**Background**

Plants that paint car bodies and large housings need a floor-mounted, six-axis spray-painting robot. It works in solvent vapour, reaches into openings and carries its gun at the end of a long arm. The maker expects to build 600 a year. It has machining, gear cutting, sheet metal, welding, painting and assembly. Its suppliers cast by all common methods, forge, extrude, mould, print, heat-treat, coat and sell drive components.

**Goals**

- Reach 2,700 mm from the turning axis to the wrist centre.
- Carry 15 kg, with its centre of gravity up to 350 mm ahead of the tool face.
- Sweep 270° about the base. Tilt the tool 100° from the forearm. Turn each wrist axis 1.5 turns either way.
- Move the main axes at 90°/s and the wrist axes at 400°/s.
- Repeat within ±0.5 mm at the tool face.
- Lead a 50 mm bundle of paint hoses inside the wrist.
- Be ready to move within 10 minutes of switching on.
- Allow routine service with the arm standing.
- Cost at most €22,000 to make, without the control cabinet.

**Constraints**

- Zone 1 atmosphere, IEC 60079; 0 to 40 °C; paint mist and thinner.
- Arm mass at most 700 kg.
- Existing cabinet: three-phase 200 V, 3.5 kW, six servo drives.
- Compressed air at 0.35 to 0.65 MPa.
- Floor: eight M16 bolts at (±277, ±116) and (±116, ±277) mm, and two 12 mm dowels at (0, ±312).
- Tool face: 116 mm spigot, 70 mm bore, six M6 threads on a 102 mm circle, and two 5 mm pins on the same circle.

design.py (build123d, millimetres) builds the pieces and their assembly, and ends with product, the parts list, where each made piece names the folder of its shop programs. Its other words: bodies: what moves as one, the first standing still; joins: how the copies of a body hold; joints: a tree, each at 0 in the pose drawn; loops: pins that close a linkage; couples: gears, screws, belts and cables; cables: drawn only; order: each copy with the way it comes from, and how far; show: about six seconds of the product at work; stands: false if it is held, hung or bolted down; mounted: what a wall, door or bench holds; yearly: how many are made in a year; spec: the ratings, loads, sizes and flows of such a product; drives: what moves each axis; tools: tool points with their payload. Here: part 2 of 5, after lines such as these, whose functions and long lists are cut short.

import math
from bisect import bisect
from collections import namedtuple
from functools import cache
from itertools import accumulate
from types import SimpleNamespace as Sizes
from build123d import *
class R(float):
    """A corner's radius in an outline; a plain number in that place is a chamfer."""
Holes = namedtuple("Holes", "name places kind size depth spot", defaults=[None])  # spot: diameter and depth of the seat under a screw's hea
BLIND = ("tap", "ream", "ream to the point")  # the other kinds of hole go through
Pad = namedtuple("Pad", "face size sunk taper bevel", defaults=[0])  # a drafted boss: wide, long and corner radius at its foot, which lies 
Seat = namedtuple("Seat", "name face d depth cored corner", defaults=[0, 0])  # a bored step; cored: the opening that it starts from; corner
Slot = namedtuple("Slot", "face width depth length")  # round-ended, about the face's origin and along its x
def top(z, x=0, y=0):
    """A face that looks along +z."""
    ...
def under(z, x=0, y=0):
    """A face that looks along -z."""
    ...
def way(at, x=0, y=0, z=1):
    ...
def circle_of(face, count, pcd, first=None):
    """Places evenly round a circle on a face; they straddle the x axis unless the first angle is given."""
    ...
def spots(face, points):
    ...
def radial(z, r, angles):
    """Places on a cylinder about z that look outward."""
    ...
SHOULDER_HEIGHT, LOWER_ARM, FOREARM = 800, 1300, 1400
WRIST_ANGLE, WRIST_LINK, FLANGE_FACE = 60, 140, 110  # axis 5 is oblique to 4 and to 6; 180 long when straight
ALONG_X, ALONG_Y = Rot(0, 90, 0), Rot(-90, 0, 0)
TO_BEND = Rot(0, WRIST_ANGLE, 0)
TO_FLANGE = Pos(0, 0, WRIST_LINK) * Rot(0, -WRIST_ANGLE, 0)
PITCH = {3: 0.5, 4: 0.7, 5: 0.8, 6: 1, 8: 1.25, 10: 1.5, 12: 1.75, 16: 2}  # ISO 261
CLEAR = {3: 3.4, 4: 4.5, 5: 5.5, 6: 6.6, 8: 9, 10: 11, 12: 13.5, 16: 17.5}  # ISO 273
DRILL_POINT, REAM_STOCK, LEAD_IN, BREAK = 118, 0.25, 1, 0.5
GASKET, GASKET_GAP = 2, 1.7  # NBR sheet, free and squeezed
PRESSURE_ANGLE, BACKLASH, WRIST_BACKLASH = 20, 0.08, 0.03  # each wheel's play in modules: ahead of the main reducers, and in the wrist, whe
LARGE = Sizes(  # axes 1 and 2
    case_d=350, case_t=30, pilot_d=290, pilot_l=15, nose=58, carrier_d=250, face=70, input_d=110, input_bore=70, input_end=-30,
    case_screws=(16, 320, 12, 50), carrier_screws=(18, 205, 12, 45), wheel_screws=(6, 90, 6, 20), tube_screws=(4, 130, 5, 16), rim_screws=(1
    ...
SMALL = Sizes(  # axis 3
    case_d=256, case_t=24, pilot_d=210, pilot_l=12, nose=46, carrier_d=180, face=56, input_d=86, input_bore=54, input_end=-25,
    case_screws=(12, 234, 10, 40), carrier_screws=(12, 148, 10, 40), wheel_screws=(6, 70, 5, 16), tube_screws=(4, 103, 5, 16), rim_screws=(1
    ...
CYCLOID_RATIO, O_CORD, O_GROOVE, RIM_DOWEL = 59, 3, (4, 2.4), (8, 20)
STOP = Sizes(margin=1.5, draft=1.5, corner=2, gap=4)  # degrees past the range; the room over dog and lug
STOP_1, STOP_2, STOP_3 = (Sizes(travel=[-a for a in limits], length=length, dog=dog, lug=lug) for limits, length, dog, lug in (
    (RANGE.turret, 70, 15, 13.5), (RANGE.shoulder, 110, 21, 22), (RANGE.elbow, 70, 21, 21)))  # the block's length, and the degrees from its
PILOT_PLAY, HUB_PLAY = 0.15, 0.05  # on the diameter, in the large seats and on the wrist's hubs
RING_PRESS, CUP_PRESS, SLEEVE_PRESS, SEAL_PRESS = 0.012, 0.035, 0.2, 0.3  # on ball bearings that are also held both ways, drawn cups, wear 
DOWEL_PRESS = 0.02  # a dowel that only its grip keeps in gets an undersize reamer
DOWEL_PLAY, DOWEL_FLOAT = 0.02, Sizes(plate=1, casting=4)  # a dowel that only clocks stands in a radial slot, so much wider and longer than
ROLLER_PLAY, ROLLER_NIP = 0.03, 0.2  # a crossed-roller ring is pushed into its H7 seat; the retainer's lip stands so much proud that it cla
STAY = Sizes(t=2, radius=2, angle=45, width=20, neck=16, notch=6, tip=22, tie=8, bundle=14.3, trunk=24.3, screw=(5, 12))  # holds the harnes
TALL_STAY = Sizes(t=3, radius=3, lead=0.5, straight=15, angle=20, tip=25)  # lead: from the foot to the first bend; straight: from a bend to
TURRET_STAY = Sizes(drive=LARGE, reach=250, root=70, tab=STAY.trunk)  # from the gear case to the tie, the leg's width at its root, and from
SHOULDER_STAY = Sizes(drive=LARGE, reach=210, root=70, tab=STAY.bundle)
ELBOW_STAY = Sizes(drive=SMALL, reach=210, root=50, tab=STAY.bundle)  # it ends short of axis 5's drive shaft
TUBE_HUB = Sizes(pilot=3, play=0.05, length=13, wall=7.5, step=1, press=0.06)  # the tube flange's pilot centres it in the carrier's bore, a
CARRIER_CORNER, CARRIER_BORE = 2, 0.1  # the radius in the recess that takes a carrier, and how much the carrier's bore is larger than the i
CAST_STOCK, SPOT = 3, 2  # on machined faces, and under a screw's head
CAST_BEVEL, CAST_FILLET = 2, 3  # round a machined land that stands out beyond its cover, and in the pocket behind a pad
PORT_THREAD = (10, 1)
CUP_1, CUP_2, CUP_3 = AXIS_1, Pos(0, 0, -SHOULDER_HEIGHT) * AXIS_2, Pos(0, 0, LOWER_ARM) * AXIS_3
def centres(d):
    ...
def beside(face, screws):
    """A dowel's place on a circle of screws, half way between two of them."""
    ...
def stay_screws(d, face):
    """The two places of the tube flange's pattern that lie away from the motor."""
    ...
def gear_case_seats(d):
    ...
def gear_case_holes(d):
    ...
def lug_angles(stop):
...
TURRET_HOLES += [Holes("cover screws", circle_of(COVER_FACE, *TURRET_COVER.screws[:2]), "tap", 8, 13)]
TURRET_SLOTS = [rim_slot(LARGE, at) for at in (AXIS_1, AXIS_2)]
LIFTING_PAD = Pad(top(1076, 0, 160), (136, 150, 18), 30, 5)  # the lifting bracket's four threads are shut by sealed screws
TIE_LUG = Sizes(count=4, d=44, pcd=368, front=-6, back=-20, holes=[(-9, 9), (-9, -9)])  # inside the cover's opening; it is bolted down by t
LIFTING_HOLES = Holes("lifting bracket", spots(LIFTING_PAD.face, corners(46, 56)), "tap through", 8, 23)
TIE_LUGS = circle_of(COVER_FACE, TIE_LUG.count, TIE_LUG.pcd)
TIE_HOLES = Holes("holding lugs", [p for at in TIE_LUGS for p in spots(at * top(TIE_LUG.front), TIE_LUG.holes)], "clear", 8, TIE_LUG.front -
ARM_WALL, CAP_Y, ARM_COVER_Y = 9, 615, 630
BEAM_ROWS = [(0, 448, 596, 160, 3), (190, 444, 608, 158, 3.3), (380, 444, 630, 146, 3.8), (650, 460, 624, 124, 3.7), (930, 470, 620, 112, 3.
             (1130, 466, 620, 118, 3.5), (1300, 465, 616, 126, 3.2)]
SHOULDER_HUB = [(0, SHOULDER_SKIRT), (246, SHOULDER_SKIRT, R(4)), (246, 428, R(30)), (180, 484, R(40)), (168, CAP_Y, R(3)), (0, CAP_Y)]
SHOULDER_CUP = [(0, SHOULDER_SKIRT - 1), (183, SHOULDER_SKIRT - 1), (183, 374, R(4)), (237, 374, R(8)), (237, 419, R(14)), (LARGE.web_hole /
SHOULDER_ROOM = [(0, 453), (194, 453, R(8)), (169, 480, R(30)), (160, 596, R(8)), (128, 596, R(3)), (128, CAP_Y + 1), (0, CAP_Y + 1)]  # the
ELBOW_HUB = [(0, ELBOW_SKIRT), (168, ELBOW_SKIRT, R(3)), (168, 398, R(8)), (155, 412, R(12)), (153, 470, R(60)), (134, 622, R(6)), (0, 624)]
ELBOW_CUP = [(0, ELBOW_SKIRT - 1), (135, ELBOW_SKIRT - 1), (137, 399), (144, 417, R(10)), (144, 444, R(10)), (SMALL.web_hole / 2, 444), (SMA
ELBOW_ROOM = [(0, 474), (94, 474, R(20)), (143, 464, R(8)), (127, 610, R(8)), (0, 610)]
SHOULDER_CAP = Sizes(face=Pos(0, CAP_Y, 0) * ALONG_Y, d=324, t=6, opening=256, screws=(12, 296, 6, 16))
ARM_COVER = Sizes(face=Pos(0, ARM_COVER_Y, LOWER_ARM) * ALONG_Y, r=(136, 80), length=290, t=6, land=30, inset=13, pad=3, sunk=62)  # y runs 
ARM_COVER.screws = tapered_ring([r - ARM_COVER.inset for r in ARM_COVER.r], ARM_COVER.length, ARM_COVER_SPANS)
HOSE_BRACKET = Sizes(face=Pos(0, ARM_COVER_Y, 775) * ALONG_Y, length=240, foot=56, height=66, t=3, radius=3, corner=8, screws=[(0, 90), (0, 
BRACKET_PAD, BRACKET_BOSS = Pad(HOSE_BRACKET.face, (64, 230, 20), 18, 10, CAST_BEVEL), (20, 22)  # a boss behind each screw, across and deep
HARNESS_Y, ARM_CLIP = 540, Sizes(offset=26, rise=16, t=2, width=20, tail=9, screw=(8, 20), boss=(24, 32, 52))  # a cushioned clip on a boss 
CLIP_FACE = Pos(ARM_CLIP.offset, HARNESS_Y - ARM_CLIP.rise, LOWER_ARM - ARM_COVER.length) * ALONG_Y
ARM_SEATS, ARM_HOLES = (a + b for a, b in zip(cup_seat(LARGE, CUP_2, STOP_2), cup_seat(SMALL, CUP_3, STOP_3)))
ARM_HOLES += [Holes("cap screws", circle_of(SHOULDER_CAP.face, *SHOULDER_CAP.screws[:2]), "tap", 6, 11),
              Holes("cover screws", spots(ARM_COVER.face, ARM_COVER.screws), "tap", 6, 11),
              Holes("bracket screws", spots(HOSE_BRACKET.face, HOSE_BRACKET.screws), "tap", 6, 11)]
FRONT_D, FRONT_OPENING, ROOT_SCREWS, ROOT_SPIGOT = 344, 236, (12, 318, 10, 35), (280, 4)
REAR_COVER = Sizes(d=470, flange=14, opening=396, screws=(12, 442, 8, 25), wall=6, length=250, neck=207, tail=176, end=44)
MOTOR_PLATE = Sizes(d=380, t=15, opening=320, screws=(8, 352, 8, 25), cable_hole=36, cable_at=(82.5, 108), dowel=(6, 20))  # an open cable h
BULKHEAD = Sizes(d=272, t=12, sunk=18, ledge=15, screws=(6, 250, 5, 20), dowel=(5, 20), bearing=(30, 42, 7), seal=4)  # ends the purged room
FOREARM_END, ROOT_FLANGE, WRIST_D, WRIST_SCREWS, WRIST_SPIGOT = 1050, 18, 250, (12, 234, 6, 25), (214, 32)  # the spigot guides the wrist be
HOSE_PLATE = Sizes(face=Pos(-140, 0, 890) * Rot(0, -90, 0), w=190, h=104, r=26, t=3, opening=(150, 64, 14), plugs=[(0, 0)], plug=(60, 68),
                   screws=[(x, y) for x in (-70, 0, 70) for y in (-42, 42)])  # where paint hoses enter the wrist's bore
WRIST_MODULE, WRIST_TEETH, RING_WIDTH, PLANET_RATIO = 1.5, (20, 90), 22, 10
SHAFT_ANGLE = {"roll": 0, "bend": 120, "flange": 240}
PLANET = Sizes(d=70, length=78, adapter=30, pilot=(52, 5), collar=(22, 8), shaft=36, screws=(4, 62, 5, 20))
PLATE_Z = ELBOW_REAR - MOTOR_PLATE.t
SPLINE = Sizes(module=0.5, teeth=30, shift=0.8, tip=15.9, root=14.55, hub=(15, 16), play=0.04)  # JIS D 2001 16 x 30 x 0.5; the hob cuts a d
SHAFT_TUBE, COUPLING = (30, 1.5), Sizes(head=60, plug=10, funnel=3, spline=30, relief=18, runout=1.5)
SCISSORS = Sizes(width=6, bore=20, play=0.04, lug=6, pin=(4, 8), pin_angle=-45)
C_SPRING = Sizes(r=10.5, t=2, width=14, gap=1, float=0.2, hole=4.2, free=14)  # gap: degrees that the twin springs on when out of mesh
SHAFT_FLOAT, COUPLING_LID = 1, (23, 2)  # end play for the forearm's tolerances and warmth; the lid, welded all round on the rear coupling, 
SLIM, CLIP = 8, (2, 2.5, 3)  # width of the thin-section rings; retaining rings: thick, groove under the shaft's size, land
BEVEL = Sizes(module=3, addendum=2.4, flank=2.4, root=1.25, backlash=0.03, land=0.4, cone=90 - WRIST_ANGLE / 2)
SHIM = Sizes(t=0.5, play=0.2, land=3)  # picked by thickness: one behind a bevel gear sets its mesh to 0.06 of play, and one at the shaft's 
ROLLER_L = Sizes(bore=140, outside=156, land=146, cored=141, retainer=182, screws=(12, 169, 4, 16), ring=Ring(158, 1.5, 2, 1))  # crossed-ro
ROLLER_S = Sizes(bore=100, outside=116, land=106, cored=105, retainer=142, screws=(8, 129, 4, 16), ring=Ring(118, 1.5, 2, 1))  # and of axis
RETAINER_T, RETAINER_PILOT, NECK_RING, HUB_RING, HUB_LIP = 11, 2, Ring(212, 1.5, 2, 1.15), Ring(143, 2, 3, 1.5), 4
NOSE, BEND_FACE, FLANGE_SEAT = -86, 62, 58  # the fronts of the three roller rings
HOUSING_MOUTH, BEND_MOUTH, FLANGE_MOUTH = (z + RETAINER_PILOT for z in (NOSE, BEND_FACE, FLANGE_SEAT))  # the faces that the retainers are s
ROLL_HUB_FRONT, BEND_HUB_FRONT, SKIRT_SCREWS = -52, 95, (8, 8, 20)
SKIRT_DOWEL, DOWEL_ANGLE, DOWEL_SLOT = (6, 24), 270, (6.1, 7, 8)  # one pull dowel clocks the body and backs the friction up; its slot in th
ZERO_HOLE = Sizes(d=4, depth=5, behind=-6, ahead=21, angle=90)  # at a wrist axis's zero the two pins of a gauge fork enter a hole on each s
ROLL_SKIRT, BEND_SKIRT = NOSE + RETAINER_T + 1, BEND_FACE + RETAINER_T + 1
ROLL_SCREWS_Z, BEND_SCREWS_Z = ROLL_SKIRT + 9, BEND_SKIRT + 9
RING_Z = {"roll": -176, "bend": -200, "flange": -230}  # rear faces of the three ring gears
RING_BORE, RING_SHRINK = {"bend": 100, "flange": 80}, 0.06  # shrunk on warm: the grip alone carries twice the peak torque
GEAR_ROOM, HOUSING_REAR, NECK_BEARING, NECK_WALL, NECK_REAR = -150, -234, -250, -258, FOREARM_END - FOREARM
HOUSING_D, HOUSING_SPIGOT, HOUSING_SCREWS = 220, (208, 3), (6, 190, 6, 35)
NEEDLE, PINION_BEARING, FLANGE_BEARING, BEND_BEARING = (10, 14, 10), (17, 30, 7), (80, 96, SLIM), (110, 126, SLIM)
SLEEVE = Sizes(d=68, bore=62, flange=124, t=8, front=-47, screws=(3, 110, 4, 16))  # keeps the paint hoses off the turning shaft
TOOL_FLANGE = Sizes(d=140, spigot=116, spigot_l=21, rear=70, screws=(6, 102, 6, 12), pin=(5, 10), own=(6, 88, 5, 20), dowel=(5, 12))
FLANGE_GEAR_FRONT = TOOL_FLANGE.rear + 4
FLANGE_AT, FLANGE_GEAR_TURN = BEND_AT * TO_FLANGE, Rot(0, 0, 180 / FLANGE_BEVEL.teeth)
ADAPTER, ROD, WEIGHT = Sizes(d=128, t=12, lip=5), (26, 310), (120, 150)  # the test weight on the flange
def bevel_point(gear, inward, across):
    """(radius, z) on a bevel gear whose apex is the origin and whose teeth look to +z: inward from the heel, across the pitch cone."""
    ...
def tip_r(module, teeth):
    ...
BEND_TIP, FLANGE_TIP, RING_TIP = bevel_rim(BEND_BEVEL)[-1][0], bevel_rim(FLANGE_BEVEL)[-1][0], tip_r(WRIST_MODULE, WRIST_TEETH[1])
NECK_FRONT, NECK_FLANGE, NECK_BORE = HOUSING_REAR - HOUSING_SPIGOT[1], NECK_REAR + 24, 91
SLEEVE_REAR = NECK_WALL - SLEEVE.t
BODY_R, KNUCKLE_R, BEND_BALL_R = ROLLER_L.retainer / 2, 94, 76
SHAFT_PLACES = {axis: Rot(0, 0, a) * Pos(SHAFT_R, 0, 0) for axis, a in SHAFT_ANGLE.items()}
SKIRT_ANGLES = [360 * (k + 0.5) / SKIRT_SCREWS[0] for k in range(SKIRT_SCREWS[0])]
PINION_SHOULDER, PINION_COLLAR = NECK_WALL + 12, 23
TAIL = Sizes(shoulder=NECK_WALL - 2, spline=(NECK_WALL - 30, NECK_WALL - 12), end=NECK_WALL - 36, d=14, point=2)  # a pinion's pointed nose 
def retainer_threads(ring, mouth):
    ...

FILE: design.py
def roller_seat(ring, mouth):
    """What takes a crossed-roller ring and its retainer, on a cast wrist body."""
    depth = RETAINER_PILOT + SLIM
    return [Seat("roller ring", mouth, ring.outside + ROLLER_PLAY, depth, ring.cored), Seat("nut room", mouth * top(-depth), ring.outside - 5, 9, ring.cored)], [retainer_threads(ring, mouth)]


def skirt_seat(face, front, screws_z, cored):
    """What slips over a hub and is locked to it from the side."""
    wall = BODY_R - ROLLER_L.land / 2 + 1
    return ([Seat("hub", under(face), ROLLER_L.land + HUB_PLAY, front - face, cored)],
            [Holes("hub screws", radial(screws_z, BODY_R, SKIRT_ANGLES), "tap through", SKIRT_SCREWS[1], wall),
             Holes("hub dowel", radial(screws_z, BODY_R, [DOWEL_ANGLE]), "ream through", SKIRT_DOWEL[0] - DOWEL_PRESS, wall)])


def dowel_slot(z):
    return Slot(radial(z, ROLLER_L.land / 2, [DOWEL_ANGLE])[0], *DOWEL_SLOT)


def zero_hole(face, z, r):
    return Holes("zero hole", [face * at for at in radial(z, r, [ZERO_HOLE.angle])], "ream to the point", ZERO_HOLE.d, ZERO_HOLE.depth)


ROLL_BODY_SEATS, ROLL_BODY_HOLES = (a + b for a, b in zip(skirt_seat(ROLL_SKIRT, ROLL_HUB_FRONT, ROLL_SCREWS_Z, 139), roller_seat(ROLLER_L, TO_BEND * top(BEND_MOUTH))))
BEND_BODY_SEATS, BEND_BODY_HOLES = (a + b for a, b in zip(skirt_seat(BEND_SKIRT, BEND_HUB_FRONT, BEND_SCREWS_Z, 120), roller_seat(ROLLER_S, TO_FLANGE * top(FLANGE_MOUTH))))
HOUSING_PORT, ROLL_PORT, BEND_PORT = (Holes("grease port", radial(z, r, [angle]), "tap through", 6, wall) for z, r, angle, wall in (
    (-200, HOUSING_D / 2, 60, 23), (0, KNUCKLE_R, 90, 11), (WRIST_LINK, BEND_BALL_R, 90, 11)))  # shut by flush screws
HOUSING_ZERO, FLANGE_ZERO = zero_hole(top(NOSE), ZERO_HOLE.behind, BODY_R + 3), zero_hole(top(FLANGE_SEAT), ZERO_HOLE.ahead, TOOL_FLANGE.d / 2)
ROLL_ZEROS = [zero_hole(top(NOSE), ZERO_HOLE.ahead, BODY_R), zero_hole(TO_BEND * top(BEND_FACE), ZERO_HOLE.behind, BODY_R)]
BEND_ZEROS = [zero_hole(top(BEND_FACE), ZERO_HOLE.ahead, BODY_R), zero_hole(TO_FLANGE * top(FLANGE_SEAT), ZERO_HOLE.behind, ROLLER_S.retainer / 2 + BREAK)]
KNUCKLES, OUTWARD = [top(0), top(WRIST_LINK) * Rot(0, 0, 180)], Rot(0, WRIST_ANGLE / 2 - 90, 90)  # the liners in roll and bend body; toward the outside of a knuckle
ROLL_PEG, BEND_PEG = (Holes("liner peg", [at * OUTWARD * top(r)], "ream through", SKIRT_DOWEL[0] - DOWEL_PRESS, 11) for at, r in zip(KNUCKLES, (KNUCKLE_R, BEND_BALL_R)))
HOUSING_LOBES = [Seat("pinion room", at * under(NECK_FRONT), 38, GEAR_ROOM - NECK_FRONT) for at in SHAFT_PLACES.values()]
HOUSING_HOLES = [retainer_threads(ROLLER_L, top(HOUSING_MOUTH)),
                 Holes("neck screws", circle_of(under(NECK_FRONT), *HOUSING_SCREWS[:2]), "tap", 6, 16),
                 Holes("neck dowel", circle_of(under(NECK_FRONT), 1, HOUSING_SCREWS[1], 180), "ream", 6, 12),
                 Holes("needle bearings", [at * under(GEAR_ROOM) for at in SHAFT_PLACES.values()], "ream", NEEDLE[1], NEEDLE[2] + 1)]
BEARING_FLOOR = PINION_SHOULDER - PINION_BEARING[2]
NECK_SEATS = [s for at in SHAFT_PLACES.values() for s in (Seat("pinion bearing", at * top(NECK_FRONT), PINION_BEARING[1] - RING_PRESS, NECK_FRONT - BEARING_FLOOR),
                                                         Seat("pinion way", at * top(BEARING_FLOOR), 26, BEARING_FLOOR - NECK_WALL + 1))]
NECK_SEATS += [Seat("flange shaft's bearing", under(NECK_WALL), FLANGE_BEARING[1], NECK_BEARING + SHIM.t + SLIM - NECK_WALL, NECK_BORE)]
NECK_HOLES = [Holes("forearm screws", circle_of(top(NECK_REAR + 64), *WRIST_SCREWS[:2]), "clear", 6, 64, (12, 51)),
              Holes("forearm dowel", beside(under(NECK_REAR), WRIST_SCREWS), "ream", 6, 11),
              Holes("housing screws", circle_of(top(NECK_FRONT), *HOUSING_SCREWS[:2]), "clear", 6, NECK_FRONT - NECK_WALL),
              Holes("housing dowel", circle_of(top(NECK_FRONT), 1, HOUSING_SCREWS[1], 180), "ream", 6, 9),
              Holes("sleeve screws", circle_of(top(NECK_FRONT), *SLEEVE.screws[:2]), "tap through", 4, NECK_FRONT - NECK_WALL)]
SLEEVE_HOLES = [Holes("sleeve screws", circle_of(under(SLEEVE_REAR), *SLEEVE.screws[:2]), "clear", 4, SLEEVE.t)]
FLANGE_GEAR_FACE = FLANGE_GEAR_TURN.inverse() * top(FLANGE_GEAR_FRONT)
FLANGE_GEAR_HOLES = [Holes("flange screws", circle_of(FLANGE_GEAR_FACE, *TOOL_FLANGE.own[:2], 15), "tap", 5, 10),
                     Holes("flange dowel", circle_of(FLANGE_GEAR_FACE, 1, TOOL_FLANGE.own[1], 45), "ream", TOOL_FLANGE.dowel[0], TOOL_FLANGE.dowel[1] / 2)]
FLANGE_DOWEL = Holes("gear dowel", [FLANGE_GEAR_TURN * at * under(0) for at in FLANGE_GEAR_HOLES[1].places], "ream to the point", TOOL_FLANGE.dowel[0], TOOL_FLANGE.dowel[1] / 2 + 1)
TOOL_FLANGE_HOLES = [Holes("gear screws", circle_of(top(FLANGE_FACE), *TOOL_FLANGE.own[:2], 15), "clear", 5, FLANGE_FACE - FLANGE_GEAR_FRONT, (9.5, 24)),
                     Holes("tool screws", circle_of(top(FLANGE_FACE), *TOOL_FLANGE.screws[:2], 0), "tap", *TOOL_FLANGE.screws[2:]),
                     Holes("tool pins", circle_of(top(FLANGE_FACE), 2, TOOL_FLANGE.screws[1], 90), "ream", *TOOL_FLANGE.pin)]
ADAPTER_HOLES = [Holes("tool screws", circle_of(top(ADAPTER.t), *TOOL_FLANGE.screws[:2], 0), "clear", 6, ADAPTER.t)]
ROD_HOLES = [Holes("ends", [under(0), top(ROD[1])], "tap", 12, 24)]
WEIGHT_HOLES = [Holes("stud", [under(0)], "tap", 12, 34)]
MOTOR_PLATE_SEATS = [Seat("reducer pilot", at * under(0), PLANET.pilot[0], MOTOR_PLATE.t + 1, PLANET.pilot[0] - 2) for at in SHAFT_PLACES.values()]
MOTOR_PLATE_HOLES = [Holes("reducer screws", [p for at in SHAFT_PLACES.values() for p in circle_of(at * under(0), *PLANET.screws[:2])], "clear", PLANET.screws[2], MOTOR_PLATE.t),
                     Holes("plate screws", circle_of(under(0), *MOTOR_PLATE.screws[:2]), "clear", 8, MOTOR_PLATE.t),
                     Holes("dowel", beside(under(0), MOTOR_PLATE.screws), "ream through", MOTOR_PLATE.dowel[0], MOTOR_PLATE.t),
                     Holes("purge nozzle", [under(0)], "tap through", PORT_THREAD, MOTOR_PLATE.t)]
MOTOR_PLATE_SLOT = clocking_slot(circle_of(under(0), 1, MOTOR_PLATE.screws[1], 180)[0], MOTOR_PLATE.dowel, MOTOR_PLATE.t, DOWEL_FLOAT.plate)
CABLE_HOLES = [Rot(0, 0, a) * Pos(*MOTOR_PLATE.cable_at, 0) for a in SHAFT_ANGLE.values()]
BULKHEAD_SEATS = [Seat("shaft bearing and seal", at * under(0), BULKHEAD.bearing[1] - RING_PRESS, BULKHEAD.bearing[2] + BULKHEAD.seal, 37)  # the purge presses both toward the shoulder
                  for at in SHAFT_PLACES.values()]
TUBE_FROM = PLATE_Z + PLANET.collar[1] + COUPLING.head
TUBE_LENGTH = FOREARM + TAIL.shoulder - COUPLING.head - SHAFT_FLOAT - TUBE_FROM
COUPLING_OUTLINE = [(SPLINE.hub[0] / 2, 0, COUPLING.funnel), (SHAFT_TUBE[0] / 2 - 0.1, 0, LEAD_IN), (SHAFT_TUBE[0] / 2 - 0.1, COUPLING.head, 0.8), (13.45, COUPLING.head),
                    (13.45, COUPLING.head + COUPLING.plug, LEAD_IN), (COUPLING.relief / 2, COUPLING.head + COUPLING.plug, BREAK),
                    (COUPLING.relief / 2, COUPLING.spline + COUPLING.runout), (SPLINE.hub[0] / 2, COUPLING.spline)]


def pinion_outline(d):
    """The seal's collar is larger than the teeth, so the motor goes in and out through the fitted seal."""
    start, foot, r = gear_case_seats(d)[2].face.position.Z, d.gear_top - d.width, tip_r(d.module, d.teeth[0])
    collar, neck = d.collar[0] / 2, start + d.collar[1]
    return [(d.motor.shaft[0] / 2, start, BREAK), (collar, start, BREAK), (collar, neck, 1.5), (d.hub_d / 2, neck), (d.hub_d / 2, foot), (r, foot, BREAK), (r, d.gear_top, BREAK),
            (d.motor.shaft[0] / 2, d.gear_top, BREAK)]


def wheel_outline(d):
    foot, web, r = d.gear_top - d.width, d.input_end - d.wheel_web, tip_r(d.module, d.teeth[1])
    return [(d.input_bore / 2, web, BREAK), (d.wheel_recess / 2, web, R(2)), (d.wheel_recess / 2, foot, BREAK), (r, foot, BREAK), (r, d.gear_top, BREAK),
            (d.input_d / 2, d.gear_top, BREAK), (d.input_d / 2, d.input_end), (d.input_bore / 2, d.input_end, BREAK)]


def wheel_holes(d):
    return [Holes("wheel screws", circle_of(under(d.input_end - d.wheel_web), *d.wheel_screws[:2]), "clear", d.wheel_screws[2], d.wheel_web)]


def tube_seat(d):
    """The bore of the flange's hub, and where it starts and ends."""
    return d.tube[0] - 2 * TUBE_HUB.step, d.face - TUBE_HUB.pilot, d.face + TUBE_HUB.length


def tube_outline(d):
    r, bore, (hub, foot, end) = d.tube[0] / 2, d.tube[1] / 2, tube_seat(d)
    seat = (hub + TUBE_HUB.press) / 2
    return [(bore, d.back - 2, LEAD_IN), (r, d.back - 2, LEAD_IN), (r, foot), (seat, foot), (seat, end, BREAK), (bore, end, LEAD_IN)]


def tube_flange_outline(d):
    r, back, (bore, foot, end) = d.tube_flange[0] / 2, d.face + d.tube_flange[1], tube_seat(d)
    pilot, hub = (d.input_d + CARRIER_BORE - TUBE_HUB.play) / 2, bore / 2 + TUBE_HUB.wall
    return [(bore / 2, foot), (pilot, foot, BREAK), (pilot, d.face), (r, d.face, BREAK), (r, back, BREAK), (hub, back), (hub, end, BREAK), (bore / 2, end)]


def tube_flange_holes(d):
    return [Holes("tube screws", circle_of(top(d.face + d.tube_flange[1]), *d.tube_screws[:2]), "clear", d.tube_screws[2], d.tube_flange[1])]


def pinion_teeth(axis):
    """From and to; the scissors gear runs on the rest of the ring gear's width."""
    return RING_Z[axis] + SCISSORS.width, RING_Z[axis] + RING_WIDTH + 1


def wrist_pinion_outline(axis):
    (low, high), r, (rear, front) = pinion_teeth(axis), tip_r(WRIST_MODULE, WRIST_TEETH[0]), TAIL.spline
    tail, spline, journal, seat, collar = (d / 2 for d in (TAIL.d, SPLINE.tip, PINION_BEARING[0], SCISSORS.bore - SCISSORS.play, PINION_COLLAR))
    return [(0, TAIL.end), (tail, TAIL.end, TAIL.point), (tail, rear), (spline, rear, BREAK), (spline, front), (tail, front), (tail, TAIL.shoulder), (journal, TAIL.shoulder, BREAK),
            (journal, PINION_SHOULDER), (seat, PINION_SHOULDER, BREAK), (seat, low), (r, low, BREAK), (r, high, BREAK), (collar, high), (collar, GEAR_ROOM - 0.2),
            (NEEDLE[0] / 2, GEAR_ROOM - 0.2), (NEEDLE[0] / 2, GEAR_ROOM + NEEDLE[2], BREAK), (0, GEAR_ROOM + NEEDLE[2])]


def spring_pin_hole(axis):
    places = radial(RING_Z[axis] - C_SPRING.float - C_SPRING.width / 2, SCISSORS.bore / 2, [SCISSORS.pin_angle])
    return Holes("spring's pin", places, "ream to the point", SCISSORS.pin[0], SCISSORS.pin[1] - C_SPRING.t)


def scissors_outline():
    """As turned: all of the collar but a lug is milled away."""
    bore, collar, r = SCISSORS.bore / 2, C_SPRING.r + C_SPRING.t, tip_r(WRIST_MODULE, WRIST_TEETH[0])
    return [(bore, -C_SPRING.width), (collar, -C_SPRING.width, BREAK), (collar, 0), (r, 0, BREAK), (r, SCISSORS.width, BREAK), (bore, SCISSORS.width, BREAK)]


def spring_arc():
    """The angle of the C-spring's end that bears on the lug, and how far round it goes."""
    start = math.degrees(math.asin(SCISSORS.lug / 2 / C_SPRING.r))
    return start, 360 - 2 * start - C_SPRING.gap


def ring_gear_outline(axis):
    bore = (RING_BORE[axis] - RING_SHRINK) / 2
    return [(bore, 0, BREAK), (RING_TIP, 0, BREAK), (RING_TIP, RING_WIDTH, BREAK), (bore, RING_WIDTH, BREAK)]


def gear_case_outline(d):
    """As cast, but for the faces: the ring stands proud of the wear sleeve's seat, and the chamber has draft."""
    ring, chamber, track, spigot = d.case_d / 2, d.chamber_d / 2, d.skirt - 2, (d.spigot_d - PILOT_PLAY) / 2
    return [(0, d.plate), (spigot, d.plate, BREAK), (spigot, d.rim), (d.rim_d / 2, d.rim), (d.rim_d / 2 - 0.5, d.floor, R(3)), (ring + CAST_STOCK + 0.7, d.floor, R(4)),
            (ring + CAST_STOCK, track), (ring, track), (ring, 0, LEAD_IN), (chamber, 0), (chamber - 2, d.floor, R(6)), (0, d.floor)]


# ================================================================== sketches and features
def sketch(points, plane=Plane.XZ):
    """A closed outline through (u, v) or (u, v, corner)."""
    with BuildSketch(plane) as s:
        Polygon(*[p[:2] for p in points], align=None)
        for u, v, corner in (p for p in points if len(p) > 2):
            vertex = s.vertices().sort_by_distance((u, v, 0))[0]
            fillet(vertex, corner) if isinstance(corner, R) else chamfer(vertex, corner)
    return s.sketch


def spun(points, at=Pos()):
    """An outline of (radius, z) turned about z, at a place."""
    with BuildPart() as p:
        revolve(sketch(points), Axis.Z)
    return at * p.part


def disc(d, z0, z1, at=Pos(), bore=0):
    return spun([(bore / 2, z0), (d / 2, z0), (d / 2, z1), (bore / 2, z1)], at)


def slab(w, h, r, z0, z1, at=Pos(), taper=0, bevel=0):
    """A rounded block from z0 to z1, narrowing toward z1 by its taper; a bevel runs round its top."""
    less = lambda z: abs(z - z0) * math.tan(math.radians(taper))
    with BuildPart() as p:
        for z, cut in ((z0, 0), *[(z1 - bevel, less(z1 - bevel))] * bool(bevel), (z1, less(z1) + bevel)):
            with BuildSketch(Plane.XY.offset(z)):
                RectangleRounded(w - 2 * cut, h - 2 * cut, r - cut)
        loft(ruled=True)
    return at * p.part


def pad(s):
    return slab(*s.size, -s.sunk, 0, s.face, s.taper, s.bevel)


def pad_size(s, z=0, inset=0):
    """Wide, long and corner radius of a pad at a level, so far inside its drafted flanks."""
    less = (s.sunk + z) * math.tan(math.radians(s.taper)) + inset
    return s.size[0] - 2 * less, s.size[1] - 2 * less, s.size[2] - less


def pad_room(s, wall, land):
    """The pocket that cores a pad out from behind; it leaves a wall at the flanks and a land under the face."""
    foot = -s.sunk - wall
    with BuildPart() as p:
        add(slab(*pad_size(s, foot, wall), foot, -land, taper=s.taper))
        fillet(p.faces().sort_by(Axis.Z)[-1].edges(), CAST_FILLET)
    return s.face * p.part


def thread_of(size):
    return size if isinstance(size, tuple) else (size, PITCH[size])


def drill_of(h):
    """The drill of a row of holes, and how deep its full diameter goes."""
    if h.kind.startswith("tap"):
        d, pitch = thread_of(h.size)
        return round((d - pitch) * 20) / 20, h.depth + 2 * pitch * (h.kind == "tap")
    if h.kind.startswith("ream"):
        return round(h.size) - REAM_STOCK, h.depth + (h.kind == "ream")
    return CLEAR[h.size], h.depth


def drill(*rows):
    """Cuts rows of holes in the piece that is being built."""
    for h in rows:
        d, deep = drill_of(h)
        size = d if h.kind == "clear" else thread_of(h.size)[0] if h.kind.startswith("tap") else h.size
        mouth = [(0, 3), (h.spot[0] / 2, 3), (h.spot[0] / 2, -h.spot[1]), (size / 2, -h.spot[1])] if h.spot else [(0, 0.2), (size / 2, 0.2)]
        if h.kind in BLIND:
            end = [(size / 2, -h.depth), *((d / 2, -z) for z in sorted({h.depth, deep})), (0, -deep - d / 2 / math.tan(math.radians(DRILL_POINT / 2)))]
        else:
            end = [(size / 2, -h.depth - 0.2), (0, -h.depth - 0.2)]
        tool = spun(mouth + end)
        add([at * tool for at in h.places], mode=Mode.SUBTRACT)


def bore(*seats):
    """Cuts bored steps, each with its lead-in, in the piece that is being built."""
    for s in seats:
        r, corner = s.d / 2, [R(s.corner)] if s.corner else []
        add(spun([(0, BREAK), (r + 2 * BREAK, BREAK), (r, -BREAK), (r, -s.depth, *corner), (0, -s.depth)], s.face), mode=Mode.SUBTRACT)


def break_rim(face, d):
    """Chamfers the edge between a faced end and its round, cast rim, on the piece that is being built."""
    r, past = d / 2, LEAD_IN
    add(spun([(r - LEAD_IN - past, past), (r + past, past), (r + past, -LEAD_IN - past)], face), mode=Mode.SUBTRACT)


def groove_r(ring):
    return (ring.bore + ring.cord) / 2


def groove(ring, face):
    """Cuts an O-ring's groove in a face of the piece that is being built."""
    add(disc(2 * groove_r(ring) + ring.width, -ring.depth, 0, face, 2 * groove_r(ring) - ring.width), mode=Mode.SUBTRACT)


def slot(*slots):
    """Cuts slots in the piece that is being built."""
    for s in slots:
        extrude(s.face * top(-s.depth) * slot_outline(s), s.depth + 1, dir=way(s.face), mode=Mode.SUBTRACT)


def slot_outline(s):
    with BuildSketch() as outline:
        SlotOverall(s.length, s.width)
    return outline.sketch


def keyseat(key, shaft_d, z):
    """A round-ended seat on the +x side of a shaft; key: wide, high, deep, long."""
    with BuildPart() as p:
        with BuildSketch(Plane.YZ.offset(shaft_d / 2 - key[2])):
            with Locations((0, z)):
                SlotOverall(key[3], key[0], rotation=90)
        extrude(amount=key[1])
    return p.part


def keyway_top(key, bore_d):
    return bore_d / 2 - key[2] + key[1] + 0.3


def keyway(key, bore_d, z0, z1):
    """The broached way for that key in a hub."""
    return Solid.make_box(keyway_top(key, bore_d), key[0], z1 - z0, Plane((0, -key[0] / 2, z0)))


def half_tooth(module, teeth, r, play, shift=0):
    """Half the angle that an involute tooth takes at a radius."""
    angle = math.radians(PRESSURE_ANGLE)
    pitch, thick = module * teeth / 2, module * (math.pi / 2 + 2 * shift * math.tan(angle)) - play
    involute = lambda radius: math.tan(a := math.acos(min(pitch * math.cos(angle) / radius, 1))) - a
    return thick / 2 / pitch + involute(pitch) - involute(r)


def spline_points(inner_d, outer_d, play=0):
    """The corners of the drive shafts' spline between two diameters; a tooth stands on +x."""
    s = SPLINE
    radii = [inner_d / 2, s.hub[0] / 2 + 0.1, (s.hub[0] + s.hub[1]) / 4, outer_d / 2]
    flank = [(r, half_tooth(s.module, s.teeth, r, play, s.shift)) for r in radii]
    tooth = [(r, -a) for r, a in flank] + flank[::-1]
    return [(r * math.cos(a + k * math.tau / s.teeth), r * math.sin(a + k * math.tau / s.teeth)) for k in range(s.teeth) for r, a in tooth]


def spline_gaps(z0, z1):
    with BuildPart() as p:
        with BuildSketch(Plane.XY.offset(z0)):
            Circle(SPLINE.tip / 2 + 1)
            Polygon(*spline_points(SPLINE.root, SPLINE.hub[1], SPLINE.play), align=None, mode=Mode.SUBTRACT)
        extrude(amount=z1 - z0)
    return p.part

def tooth_gaps(module, teeth, z0, z1, play=BACKLASH):
    """All that a hob takes from a blank; a tooth stands on +x."""
    root, tip = module * (teeth / 2 - 1.25), tip_r(module, teeth) + 0.1
    start = max(root, module * teeth / 2 * math.cos(math.radians(PRESSURE_ANGLE)))
    edges = []
    for k in range(teeth):
        at = lambda r, side, n=k: Vector(r, 0, z0).rotate(Axis.Z, 360 * n / teeth + side * math.degrees(half_tooth(module, teeth, r, play * module)))
        for side in (-1, 1):
            edges.append(Edge.make_three_point_arc(at(start, side), at((2 * start + tip) / 3, side), at(tip, side)))
            if root < start:
                edges.append(Edge.make_line(at(root, side), at(start, side)))
        edges += [Edge.make_line(at(tip, -1), at(tip, 1)), Edge.make_line(at(root, 1), at(root, -1, k + 1))]
    return Solid.extrude(Face(Wire.make_circle(tip + module, Plane.XY.offset(z0)), [Wire(edges)]), (0, 0, z1 - z0))


def bevel_flank(gear, inward, across):
    """Half the width of a bevel gear's tooth gap, on the involute of its back cone."""
    cone = math.radians(BEVEL.cone)
    module = 2 * bevel_point(gear, inward, 0)[0] / gear.teeth
    virtual = gear.teeth / math.cos(cone)
    r = module * virtual / 2 + across
    return r * (math.pi / virtual - half_tooth(module, virtual, r, BEVEL.backlash))


def bevel_root(gear, inward):
    """The centre (beside, across) of the root's fillet, where it meets the flank without a step."""
    lean = math.atan(bevel_flank(gear, inward, 0.5 - BEVEL.flank) - bevel_flank(gear, inward, -0.5 - BEVEL.flank))
    return max(bevel_flank(gear, inward, -BEVEL.flank) - BEVEL.root * math.cos(lean), 0.03), BEVEL.root * math.sin(lean) - BEVEL.flank


def bevel_gaps(gear, at=Pos()):
    """The tooth gaps of a bevel gear; one lies on +x."""
    def across(inward):
        place = lambda y, h: Vector(bevel_point(gear, inward, h)[0], y, bevel_point(gear, inward, h)[1])
        (y, h), high, edges = bevel_root(gear, inward), BEVEL.addendum + 0.3, []
        for side in (-1, 1):
            flank = [place(side * bevel_flank(gear, inward, a), a) for a in (high, 0, -BEVEL.flank)]
            edges += [Edge.make_three_point_arc(*flank), Edge.make_three_point_arc(flank[2], place(side * (y + 0.6 * BEVEL.root), h - 0.8 * BEVEL.root), place(side * y, h - BEVEL.root))]
        return Wire([edges[0], edges[1], Edge.make_line(edges[1] @ 1, edges[3] @ 1), edges[3], edges[2], Edge.make_line(edges[2] @ 0, edges[0] @ 0)])
    gap = Solid.make_loft([across(-4), across(gear.width + 0.5)], ruled=True)
    return [at * Rot(0, 0, 360 * k / gear.teeth) * gap for k in range(gear.teeth)]


def cross_section(x, y0, y1, z0, z1, n, slope):
    """A rounded outline across x; n is 2 for an ellipse and more for a fuller one. Both halves lean in from the parting at z = 0."""
    y, half, edges = (y0 + y1) / 2, (y1 - y0) / 2, []
    for high in (z1, z0):
        lean = slope * abs(high)
        turns = [k * math.pi / 400 for k in range(401)]
        rise = [abs(math.sin(t)) ** (2 / n) if 0 < k < 400 else 0 for k, t in enumerate(turns)]
        fine = [Vector(x, y + (half - lean * r) * math.copysign(abs(math.cos(t)) ** (2 / n), math.cos(t)), high * r) for t, r in zip(turns, rise)]
        run = [0, *accumulate((b - a).length for a, b in zip(fine, fine[1:]))]
        steps = [(bisect(run, s := run[-1] * k / 12) - 1, s) for k in range(1, 12)]
        points = [fine[0], *(fine[i] + (fine[i + 1] - fine[i]) * ((s - run[i]) / (run[i + 1] - run[i])) for i, s in steps), fine[-1]]
        ways = [Vector(0, -lean, way * high).normalized() * (run[-1] / 12) for way in (1, -1)]
        edges.append(Edge.make_spline(points, ways, parameters=list(range(13)), scale=False))
    return Wire(edges)


def even(rows, count=16):
    """Rows at even steps, on curves that pass through the given ones and never overshoot them."""
    steps = [math.hypot(b[0] - a[0], max(abs(v - u) for u, v in zip(a[1:5], b[1:5]))) for a, b in zip(rows, rows[1:])]
    rates = [[(v - u) / h for u, v in zip(a, b)] for a, b, h in zip(rows, rows[1:], steps)]
    slopes = [rates[0], *([2 * p * q / (p + q) if p * q > 0 else 0 for p, q in zip(a, b)] for a, b in zip(rates, rates[1:])), rates[-1]]
    out = []
    for i in range(count):
        s, k = i * sum(steps) / (count - 1), 0
        while k < len(steps) - 1 and s > steps[k]:
            s, k = s - steps[k], k + 1
        t, h = s / steps[k], steps[k]
        out.append([(1 + 2 * t) * (1 - t) ** 2 * a + t * (1 - t) ** 2 * h * p + t * t * (3 - 2 * t) * b + t * t * (t - 1) * h * q
                    for a, b, p, q in zip(rows[k], rows[k + 1], slopes[k], slopes[k + 1])])
    return out


def sculpted(rows, plane, wall=0, end=0, draft=1.5):
    """A smooth solid along the plane's x through rows; with a wall, the room inside it. end: the radius that closes its far end."""
    rows = [list(r) if len(r) == 6 else [*r[:3], -r[3], *r[3:]] for r in rows]
    if wall:
        slope = lambda k, i: (rows[min(k + 1, len(rows) - 1)][i] - rows[max(k - 1, 0)][i]) / (rows[min(k + 1, len(rows) - 1)][0] - rows[max(k - 1, 0)][0])
        rows = [[r[0], *(r[i] + wall * math.hypot(1, slope(k, i)) * (1 if i % 2 else -1) for i in range(1, 5)), r[5]] for k, r in enumerate(rows)]
        rows[0][0] -= 1
        rows[-1][0] += -wall if end else 1
    if end:
        last, r = rows.pop(), end - wall
        for a in map(math.radians, (15, 35, 55, 72, 85)):
            less = r * (1 - math.cos(a))
            rows.append([last[0] - r * (math.sin(math.radians(85)) - math.sin(a)), *(last[i] + less * (1 if i % 2 else -1) for i in range(1, 5)), last[5]])
    return Solid.make_loft([plane * cross_section(*r, math.tan(math.radians(draft))) for r in even(rows, 22 if end else 16)])


UPRIGHT = Plane((0, 0, 0), x_dir=(0, 0, 1), z_dir=(-1, 0, 0))  # rows rise in z and span y
SIDEWAYS = Plane((0, 0, 0), x_dir=(0, 1, 0), z_dir=(1, 0, 0))  # rows run along y and span z
BARREL = Plane((0, 0, 0), x_dir=(0, 1, 0), z_dir=(0, 0, 1))  # rows run along y and span x


# ================================================================== base
def anchor_pocket(x, y, more=0, out=400):
    """The niche over an anchor bolt; with more, the wall round it."""
    s = ANCHOR_POCKET
    with BuildPart() as p:
        with BuildSketch(Plane.XY.offset(BASE_FOOT - more)):
            with Locations(((s.r - more + out) / 2, 0)):
                Rectangle(out - s.r + more, s.width + 2 * more)
        extrude(amount=s.height - BASE_FOOT + 2 * more)
        fillet([e for e in p.edges() if e.center().Z > BASE_FOOT + 1 and e.center().X < out - 1 and (e.center().Z > s.height - 1 or e.center().X < s.r + 1)], s.corner + more)
    return Rot(0, 0, math.degrees(math.atan2(y, x))) * p.part


def stop_wedge(d, angle, offset, level, inner, foot, tip):
    """A dog or lug on +x, drafted from its foot to its tip. At that level each flank runs beside the radius at angle, at an offset."""
    step = math.radians(angle)
    with BuildPart() as p:
        for z in (foot, tip):
            more = (level - z) * math.copysign(math.tan(math.radians(STOP.draft)), tip - foot)
            flank = [(x, x * math.tan(step) + (more - offset) / math.cos(step)) for x in (inner - more, d.stop[1] + more)]
            with BuildSketch(Plane.XY.offset(z)) as s:
                Polygon(*[(x, -y) for x, y in flank], *flank[::-1], align=None)
                fillet(s.vertices(), STOP.corner + more)
        loft(ruled=True)
    return p.part


def stop_lugs(d, at, stop):
    """On axis 1 both ends of the travel share a lug."""
    lug = stop_wedge(d, stop.lug, stop.length / 2, buffer_z(d, stop.length), d.stop[0], d.skirt + 1, d.floor + STOP.gap)
    return [at * Rot(0, 0, a) * lug for a in sorted({a for a, _ in lug_angles(stop)})]


@cache
def base_outside():
    with BuildPart() as p:
        revolve(sketch(BASE_OUTSIDE), Axis.Z)
        add([pad(BOX_FRAME), pad(HAND_HOLE)])
        add(stop_lugs(LARGE, CUP_1, STOP_1))
    return p.part


@cache
def base_room():
    with BuildPart() as p:
        revolve(sketch(BASE_ROOM), Axis.Z)
        add([anchor_pocket(*at, BASE_WALL) for at in ANCHORS], mode=Mode.SUBTRACT)
        add(slab(*HATCH.pad, -HAND_HOLE_LAND, 0, HAND_HOLE.face), mode=Mode.SUBTRACT)
        add([pad_room(BOX_FRAME, BASE_WALL, BOX_FRAME_LAND), slab(*BOX_WAY, -60, 1, BOX_FACE), slab(*HATCH.opening, -60, 1, HAND_HOLE.face)])
    return p.part


def make_base():
    with BuildPart() as p:
        add(base_outside())
        break_rim(under(0), 2 * BASE_R)
        add([anchor_pocket(*at) for at in ANCHORS], mode=Mode.SUBTRACT)
        add(base_room(), mode=Mode.SUBTRACT)
        revolve(sketch(BASE_WELL), Axis.Z, mode=Mode.SUBTRACT)
        bore(*BASE_SEATS)
        drill(*BASE_HOLES, WELL_VENTS)
        slot(BASE_SLOT, BASE_DOWEL_SLOT)
    return p.part


def box_outside(more=0):
    return slab(BOX.w, BOX.h, BOX.r, BOX.depth + more, -more, taper=BOX.draft)


@cache
def box_room():
    with BuildPart() as p:
        add(slab(BOX.w - 2 * BOX.wall - 1, BOX.h - 2 * BOX.wall - 1, BOX.r - BOX.wall, BOX.depth - BOX.rear, BOX.front, taper=BOX.draft))
        fillet(p.faces().sort_by(Axis.Z)[0].edges() + p.faces().sort_by(Axis.Z)[-1].edges(), 4)
        add(slab(*BOX_WAY, -1, BOX.front + 1))
        add([slab(*BOX_LID.opening, -BOX.rear - 1, 1, lid) for lid in BOX_LIDS])
    return p.part


def make_base_box():
    with BuildPart() as p:
        add(pad(BOX_BLOCK))
        add(slab(*BOX_BLOCK.size, -1, BOX.depth, bevel=BOX_BLOCK.bevel), mode=Mode.INTERSECT)
        add(box_room(), mode=Mode.SUBTRACT)
        drill(*BOX_HOLES)
    return p.part


# ================================================================== flat covers and gaskets
def flat(outline, t, holes=(), opening=None, edge=0):
    """A sheet on z = 0; holes: (diameter, places); edge: the chamfer round its top."""
    with BuildPart() as p:
        with BuildSketch():
            add(outline)
            if opening:
                add(opening, mode=Mode.SUBTRACT)
            for d, places in holes:
                with Locations(*places):
                    Circle(d / 2, mode=Mode.SUBTRACT)
        extrude(amount=t)
        if edge:
            chamfer(p.faces().sort_by(Axis.Z)[-1].outer_wire().edges(), edge)
    return p.part


def round_outline(d):
    with BuildSketch() as s:
        Circle(d / 2)
    return s.sketch


def rounded_outline(w, h, r):
    with BuildSketch() as s:
        RectangleRounded(w, h, r)
    return s.sketch


def arm_cover_outline(less=0):
    """Two circles joined by their tangents."""
    big, small = (r - less for r in ARM_COVER.r)
    lean = math.asin((big - small) / ARM_COVER.length)
    on = lambda r, y, side: (side * r * math.cos(lean), y + r * math.sin(lean))
    with BuildSketch() as s:
        with BuildLine():
            ThreePointArc(on(big, 0, 1), (0, -big), on(big, 0, -1))
            Line(on(big, 0, -1), on(small, ARM_COVER.length, -1))
            ThreePointArc(on(small, ARM_COVER.length, -1), (0, ARM_COVER.length + small), on(small, ARM_COVER.length, 1))
            Line(on(small, ARM_COVER.length, 1), on(big, 0, 1))
        make_face()
    return s.sketch


def screw_ring(screws):
    return [(CLEAR[screws[2]], circle_of(Pos(), *screws[:2]))]


def ring_gasket(s):
    return flat(round_outline(s.d), GASKET, screw_ring(s.screws), round_outline(s.opening))


def make_floor_plate():
    return flat(round_outline(FLOOR_PLATE.d), FLOOR_PLATE.t, screw_ring(FLOOR_PLATE.screws))


def make_floor_gasket():
    return ring_gasket(FLOOR_PLATE)


def make_box_gasket():
    return flat(rounded_outline(*BOX_PAD), GASKET, [(CLEAR[BOX_SCREWS[1]], BOX_SCREWS[0])], rounded_outline(*BOX_WAY))


def make_box_cover_gasket():
    return flat(rounded_outline(BOX_LID.w, BOX_LID.h, BOX_LID.r), GASKET, [(CLEAR[6], BOX_LID.screws)], rounded_outline(*BOX_LID.opening))


def make_battery_cover():
    return flat(rounded_outline(BOX_LID.w, BOX_LID.h, BOX_LID.r), BOX_LID.t, [(CLEAR[6], BOX_LID.screws)], edge=BREAK)


PANEL_HOLES = [Holes(name.lower(), [top(BOX_LID.t, *at)], "tap through", (d, pitch), BOX_LID.t) for name, (at, d, pitch, *_) in PLATE_PARTS.items()]
PANEL_HOLES += [Holes("earth stud", [top(BOX_LID.t, *EARTH_STUD)], "tap through", 5, BOX_LID.t)]
PLATE_OPENINGS, TRAY_OPENINGS = [(CLEAR[6], BOX_LID.screws)], [(CLEAR[TRAY.screw[0]], TRAY.screws)]


def make_connector_plate():
    with BuildPart() as p:
        add(flat(rounded_outline(BOX_LID.w, BOX_LID.h, BOX_LID.r), BOX_LID.t, PLATE_OPENINGS, edge=BREAK))
        drill(*PANEL_HOLES)
    return p.part


def make_socket_panel():
    return flat(rounded_outline(TRAY.w, TRAY.h, TRAY.r), BOX_LID.t, TRAY_OPENINGS + [(d + SOCKET_PLAY, [at]) for at, d, *_ in INNER_SOCKETS.values()])


def make_board_tray():
    return flat(rounded_outline(TRAY.w, TRAY.h, TRAY.r), TRAY.t, TRAY_OPENINGS)


def make_encoder_board():
    return flat(rounded_outline(BOARD.w, BOARD.h, BOARD.r), BOARD.t, [(BOARD.hole, BOARD.screws)])


def make_turret_gasket():
    return ring_gasket(TURRET_COVER)


def make_shoulder_cap():
    return flat(round_outline(SHOULDER_CAP.d), SHOULDER_CAP.t, screw_ring(SHOULDER_CAP.screws), edge=BREAK)


def make_cap_gasket():
    return ring_gasket(SHOULDER_CAP)


def make_arm_cover():
    return flat(arm_cover_outline(), ARM_COVER.t, [(CLEAR[6], ARM_COVER.screws)], edge=BREAK)


def make_arm_gasket():
    return flat(arm_cover_outline(), GASKET, [(CLEAR[6], ARM_COVER.screws)], arm_cover_outline(ARM_COVER.land))


def make_rear_gasket():
    return ring_gasket(REAR_COVER)


BULKHEAD_HOLES = [Holes("bulkhead screws", circle_of(top(BULKHEAD.t), *BULKHEAD.screws[:2]), "clear", 5, BULKHEAD.t),
                  Holes("bulkhead dowel", beside(top(BULKHEAD.t), BULKHEAD.screws), "ream through", BULKHEAD.dowel[0], BULKHEAD.t)]
BULKHEAD_SLOT = clocking_slot(circle_of(under(0), 1, BULKHEAD.screws[1], 180)[0], BULKHEAD.dowel, BULKHEAD.t, DOWEL_FLOAT.plate)
BULKHEAD_GASKET_HOLES = [tuple(at.position)[:2] for at in (*BULKHEAD_HOLES[0].places, *BULKHEAD_HOLES[1].places, BULKHEAD_SLOT.face)]


def make_bulkhead_gasket():
    return flat(round_outline(BULKHEAD.d), GASKET, [(CLEAR[BULKHEAD.screws[2]], BULKHEAD_GASKET_HOLES)], round_outline(FRONT_OPENING))


def make_elbow_hatch():
    """The same hatch shuts the base's hand hole."""
    return flat(rounded_outline(HATCH.w, HATCH.h, HATCH.r), HATCH.t, [(CLEAR[6], HATCH.screws)])


def make_hatch_gasket():
    return flat(rounded_outline(HATCH.w, HATCH.h, HATCH.r), GASKET, [(CLEAR[6], HATCH.screws)], rounded_outline(*HATCH.opening))


def make_hose_plate():
    s = HOSE_PLATE
    return flat(rounded_outline(s.w, s.h, s.r), s.t, [(CLEAR[5], s.screws), (s.plug[0], s.plugs)])


def make_hose_bracket():
    s = HOSE_BRACKET
    x0, x1 = -s.foot / 2, s.foot / 2
    with BuildPart() as p:
        extrude(sketch([(x1, 0), (x0, 0, R(s.radius + s.t)), (x0, s.height), (x0 + s.t, s.height), (x0 + s.t, s.t, R(s.radius)), (x1, s.t)]), s.length / 2, both=True)
        fillet([e for e in p.edges() if abs(e.length - s.t) < 0.01 and (e.center().Z > s.height - 0.1 or e.center().X > x1 - 0.1)], s.corner)
        drill(Holes("arm screws", spots(top(s.t), s.screws), "clear", 6, s.t))
        with BuildSketch(Plane.YZ.offset(x0)):
            with Locations(*[(y, s.height - s.hose) for y in s.hoses]):
                Circle(s.hose / 2)
        extrude(amount=s.t, mode=Mode.SUBTRACT)
    return p.part


def motor_plate_blank(pilot_d):
    return flat(round_outline(MOTOR_PLATE.d), MOTOR_PLATE.t, [(MOTOR_PLATE.cable_hole, CABLE_HOLES), (pilot_d, list(SHAFT_PLACES.values()))])


def make_motor_plate():
    with BuildPart() as p:
        add(motor_plate_blank(MOTOR_PLATE_SEATS[0].cored))
        bore(*MOTOR_PLATE_SEATS)
        drill(*MOTOR_PLATE_HOLES)
        slot(MOTOR_PLATE_SLOT)
    return p.part


def bulkhead_blank():
    return flat(round_outline(BULKHEAD.d), BULKHEAD.t, [(BULKHEAD_SEATS[0].cored, list(SHAFT_PLACES.values()))])


def make_bulkhead():
    with BuildPart() as p:
        add(bulkhead_blank())
        bore(*BULKHEAD_SEATS)
        drill(*BULKHEAD_HOLES)
        slot(BULKHEAD_SLOT)
    return p.part


# ================================================================== main drives
def stop_dog(d):
    return Rot(0, 0, 180) * stop_wedge(d, *d.dog, buffer_z(d), d.case_d / 2 - 10, d.floor - 1, d.skirt - STOP.gap)


def dog_slot(d):
    return zero_slot(d, top(d.skirt - STOP.gap))


def motor_pad(d, stock=0):
    """Raised on the gear case's back, under the motor and the harness stay: it gives the motor's screws their length of thread."""
    near, far = -d.tube_flange[0] / 2 - 4, centres(d) + d.motor.frame / 2
    return Pad(under(d.back - stock, (near + far) / 2), (far - near, d.motor.frame + 2, 24), d.plate - d.back + stock + 1, 3)


def rim_groove_r(d):
    return d.spigot_d / 2 + 2 + O_GROOVE[0] / 2


def gear_case(d):
    with BuildPart() as p:
        revolve(sketch(gear_case_outline(d)), Axis.Z)
        add([stop_dog(d), pad(motor_pad(d))])
        add(disc(2 * rim_groove_r(d) + O_GROOVE[0], d.rim, d.rim + O_GROOVE[1], bore=2 * rim_groove_r(d) - O_GROOVE[0]), mode=Mode.SUBTRACT)
        bore(*gear_case_seats(d))
        drill(*gear_case_holes(d))
        slot(dog_slot(d))
    return p.part


def pinion(d):
    with BuildPart() as p:
        revolve(sketch(pinion_outline(d)), Axis.Z)
        add(tooth_gaps(d.module, d.teeth[0], d.gear_top - d.width, d.gear_top), mode=Mode.SUBTRACT)
        add(keyway(d.motor.key, d.motor.shaft[0], d.back, 0), mode=Mode.SUBTRACT)
        groove(d.pinion_ring, top(d.gear_top))  # its O-ring, under the washer, shuts the keyway off from the grease
    return p.part


def centre_gear(d):
    with BuildPart() as p:
        revolve(sketch(wheel_outline(d)), Axis.Z)
        add(tooth_gaps(d.module, d.teeth[1], d.gear_top - d.width, d.gear_top), mode=Mode.SUBTRACT)
        drill(*wheel_holes(d))
    return p.part


def turned(outline, *holes, seal=None):
    with BuildPart() as p:
        revolve(sketch(outline), Axis.Z)
        drill(*holes)
        if seal:
            groove(*seal)
    return p.part


def make_gear_case():
    return gear_case(LARGE)


def make_elbow_gear_case():
    return gear_case(SMALL)


def make_pinion():
    return pinion(LARGE)


def make_elbow_pinion():
    return pinion(SMALL)


def make_centre_gear():
    return centre_gear(LARGE)


def make_elbow_centre_gear():
    return centre_gear(SMALL)


def make_cable_tube():
    return turned(tube_outline(LARGE))


def make_elbow_cable_tube():
    return turned(tube_outline(SMALL))


def make_tube_flange():
    return turned(tube_flange_outline(LARGE), *tube_flange_holes(LARGE), seal=(LARGE.tube_ring, under(LARGE.face)))


def make_elbow_tube_flange():
    return turned(tube_flange_outline(SMALL), *tube_flange_holes(SMALL), seal=(SMALL.tube_ring, under(SMALL.face)))


def stay_sizes(d):
    """How far from the axis the foot ends and the first bend lies, and how high the second lies and the tip."""
    rise = (d.stay - STAY.bundle) * math.tan(math.radians(STAY.angle))
    return d.stay + 2, d.stay, rise, rise + STAY.tip


def tall_stay_sizes(stay):
    """How far from the axis the foot ends and the leg stands, and how high the crank's two bends lie and the tip."""
    s, edge, high = TALL_STAY, stay_sizes(stay.drive)[0], stay.reach + STAY.tie
    leg, neck = edge - s.lead - s.radius - s.t, high - s.tip
    return edge, leg, neck - (leg - stay.tab) / math.tan(math.radians(s.angle)), neck, high


def stay_foot(d):
    with BuildSketch() as s:
        Circle(d.tube_flange[0] / 2)
        with Locations((-stay_sizes(d)[0], 0)):
            Rectangle(d.tube_flange[0], d.tube_flange[0], align=(Align.MAX, Align.CENTER), mode=Mode.INTERSECT)
        fillet([v for v in s.vertices() if abs(v.Y) > 1], STAY.radius)
        with Locations(*stay_screws(d, Pos())):
            Circle(CLEAR[STAY.screw[0]] / 2, mode=Mode.SUBTRACT)
    return s.sketch


def harness_stay(d):
    s, tab, (edge, corner, rise, high) = STAY, STAY.bundle, stay_sizes(d)
    mitre, outer, inner, back = s.t * math.tan(math.radians(s.angle / 2)), R(s.radius + s.t), R(s.radius), -tab - s.t
    with BuildPart() as p:
        extrude(stay_foot(d), s.t, dir=(0, 0, 1))
        extrude(sketch([(-edge, 0), (-corner, 0, outer), (-tab, rise, outer), (-tab, high), (back, high), (back, rise + mitre, inner), (-corner - mitre, s.t, inner), (-edge, s.t)]),
                s.width / 2, both=True)
        with Locations(*[(back, side * s.width / 2, high - s.tie) for side in (1, -1)]):
            Box(4 * s.t, s.width - s.neck, s.notch, mode=Mode.SUBTRACT)
    return p.part


def tall_stay(stay):
    s, tab, (edge, leg, knee, neck, high) = TALL_STAY, stay.tab, tall_stay_sizes(stay)
    mitre, outer, inner = s.t * math.tan(math.radians(s.angle / 2)), R(s.radius + s.t), R(s.radius)
    flank = [(stay.root / 2, 0), (stay.root / 2, s.straight), (STAY.width / 2, knee - s.straight), (STAY.width / 2, high)]
    with BuildPart() as p:
        extrude(sketch([(-edge, 0), (-leg, 0, outer), (-leg, knee, inner), (-tab, neck, outer), (-tab, high),
                        (-tab - s.t, high), (-tab - s.t, neck + mitre, inner), (-leg - s.t, knee + mitre, outer), (-leg - s.t, s.t, inner), (-edge, s.t)]), stay.root, both=True)
        extrude(sketch(flank + [(-y, z) for y, z in flank[::-1]], Plane.YZ), 2 * edge, both=True, mode=Mode.INTERSECT)
        extrude(stay_foot(stay.drive), s.t, dir=(0, 0, 1))
        with Locations(*[(-tab, side * STAY.width / 2, stay.reach) for side in (1, -1)]):
            Box(4 * s.t, STAY.width - STAY.neck, STAY.notch, mode=Mode.SUBTRACT)
    return p.part


def make_harness_stay():
    return harness_stay(LARGE)


def make_turret_harness_stay():
    return tall_stay(TURRET_STAY)


def make_shoulder_harness_stay():
    return tall_stay(SHOULDER_STAY)


def make_elbow_harness_stay():
    return tall_stay(ELBOW_STAY)


# ================================================================== turret
SHOULDER_AXIS = Pos(0, 0, SHOULDER_HEIGHT) * ALONG_Y


def cast_flange(d, thick, face):
    """A round flange behind a machined face, its back drafted."""
    return spun([(0, 0), (d / 2, 0), (d / 2, -thick, R(4)), (0, -thick - d / 60)], face)


@cache
def turret_outside():
    with BuildPart() as p:
        add(sculpted(DRUM_ROWS, SIDEWAYS))
        add(sculpted(SADDLE_ROWS, UPRIGHT))
        revolve(sketch(NECK_OUTSIDE), Axis.Z)
        add(spun(SHOULDER_RIM, SHOULDER_AXIS))
        add(spun(DRUM_BEAD, SHOULDER_AXIS))
        add(cast_flange(TURRET_COVER.d, 26, COVER_FACE))
        add([pad(TYPE_PAD), pad(LIFTING_PAD)])
    return p.part


@cache
def turret_room():
    with BuildPart() as p:
        add(sculpted(DRUM_ROWS, SIDEWAYS, TURRET_WALL))
        add(sculpted(SADDLE_ROWS, UPRIGHT, TURRET_WALL))
        revolve(sketch(NECK_ROOM), Axis.Z)
        add(disc(TURRET_SEATS[1].cored, 240, SHOULDER_FACE + 1, SHOULDER_AXIS))
        add(disc(TURRET_COVER.opening, -34, 1, COVER_FACE))
        add([disc(TIE_LUG.d, TIE_LUG.back, TIE_LUG.front, at) for at in TIE_LUGS], mode=Mode.SUBTRACT)
    return p.part


def make_turret():
    with BuildPart() as p:
        add(turret_outside())
        add(turret_room(), mode=Mode.SUBTRACT)
        bore(*TURRET_SEATS)
        drill(*TURRET_HOLES, LIFTING_HOLES, TIE_HOLES)
        slot(*TURRET_SLOTS)
    return p.part


def cover_holes(s):
    return [Holes("cover screws", circle_of(under(0), *s.screws[:2]), "clear", s.screws[2], s.flange)]


def cover_flange_outline(s, neck):
    """A motor cover's flange: its back is faced for the screws' heads, up to a step round the dome."""
    return [(0, 0), (s.d / 2, 0), (s.d / 2 - 0.4, s.flange), (neck + 3, s.flange), (neck + 3, s.flange + CAST_STOCK), (neck - 6, s.flange + 12), (0, s.flange + 12)]

def turret_dome(wall=0):
    return sculpted(TURRET_COVER.rows, UPRIGHT, wall, TURRET_COVER.end, draft=0)


def turret_cover_mouth():
    return spun([(0, -4), (192.5, -4), (191.5, TURRET_COVER.rows[0][0] + 2), (0, TURRET_COVER.rows[0][0] + 2)])


def make_turret_cover():
    with BuildPart() as p:
        add(turret_dome())
        revolve(sketch(cover_flange_outline(TURRET_COVER, TURRET_COVER.rows[0][2])), Axis.Z)
        add(turret_dome(TURRET_COVER.wall), mode=Mode.SUBTRACT)
        add(turret_cover_mouth(), mode=Mode.SUBTRACT)
        drill(*cover_holes(TURRET_COVER))
    return p.part


# ================================================================== lower arm
ELBOW_AXIS = Pos(0, 0, LOWER_ARM) * ALONG_Y


def arm_cover_block(less, z0, z1, bevel=0):
    with BuildPart() as p:
        extrude(Pos(0, 0, z0) * arm_cover_outline(less), z1 - z0, dir=(0, 0, 1))
        if bevel:
            chamfer(p.faces().sort_by(Axis.Z)[-1].edges(), bevel)
    return ARM_COVER.face * p.part


def arm_lugs():
    return stop_lugs(LARGE, CUP_2, STOP_2) + stop_lugs(SMALL, CUP_3, STOP_3)


def clip_boss():
    tip, foot, high = ARM_CLIP.boss
    return spun([(0, 0), (tip / 2, 0), (foot / 2, -high), (0, -high)], CLIP_FACE)


@cache
def arm_outside():
    with BuildPart() as p:
        add(sculpted(BEAM_ROWS, UPRIGHT))
        add(spun(SHOULDER_HUB, ALONG_Y))
        add(spun(ELBOW_HUB, ELBOW_AXIS))
        add(arm_cover_block(-ARM_COVER.pad, -ARM_COVER.sunk, 0, CAST_BEVEL))
        add(pad(BRACKET_PAD))
        add(arm_lugs())
    return p.part


@cache
def arm_room():
    with BuildPart() as p:
        add(sculpted(BEAM_ROWS, UPRIGHT, ARM_WALL))
        add([spun(outline, ALONG_Y) for outline in (SHOULDER_ROOM, SHOULDER_CUP)])
        add([spun(outline, ELBOW_AXIS) for outline in (ELBOW_ROOM, ELBOW_CUP)])
        add(arm_cover_block(ARM_COVER.land, -50, 1))
        add([clip_boss()] + [disc(BRACKET_BOSS[0], -BRACKET_BOSS[1], 0, at) for at in ARM_HOLES[-1].places], mode=Mode.SUBTRACT)
    return p.part
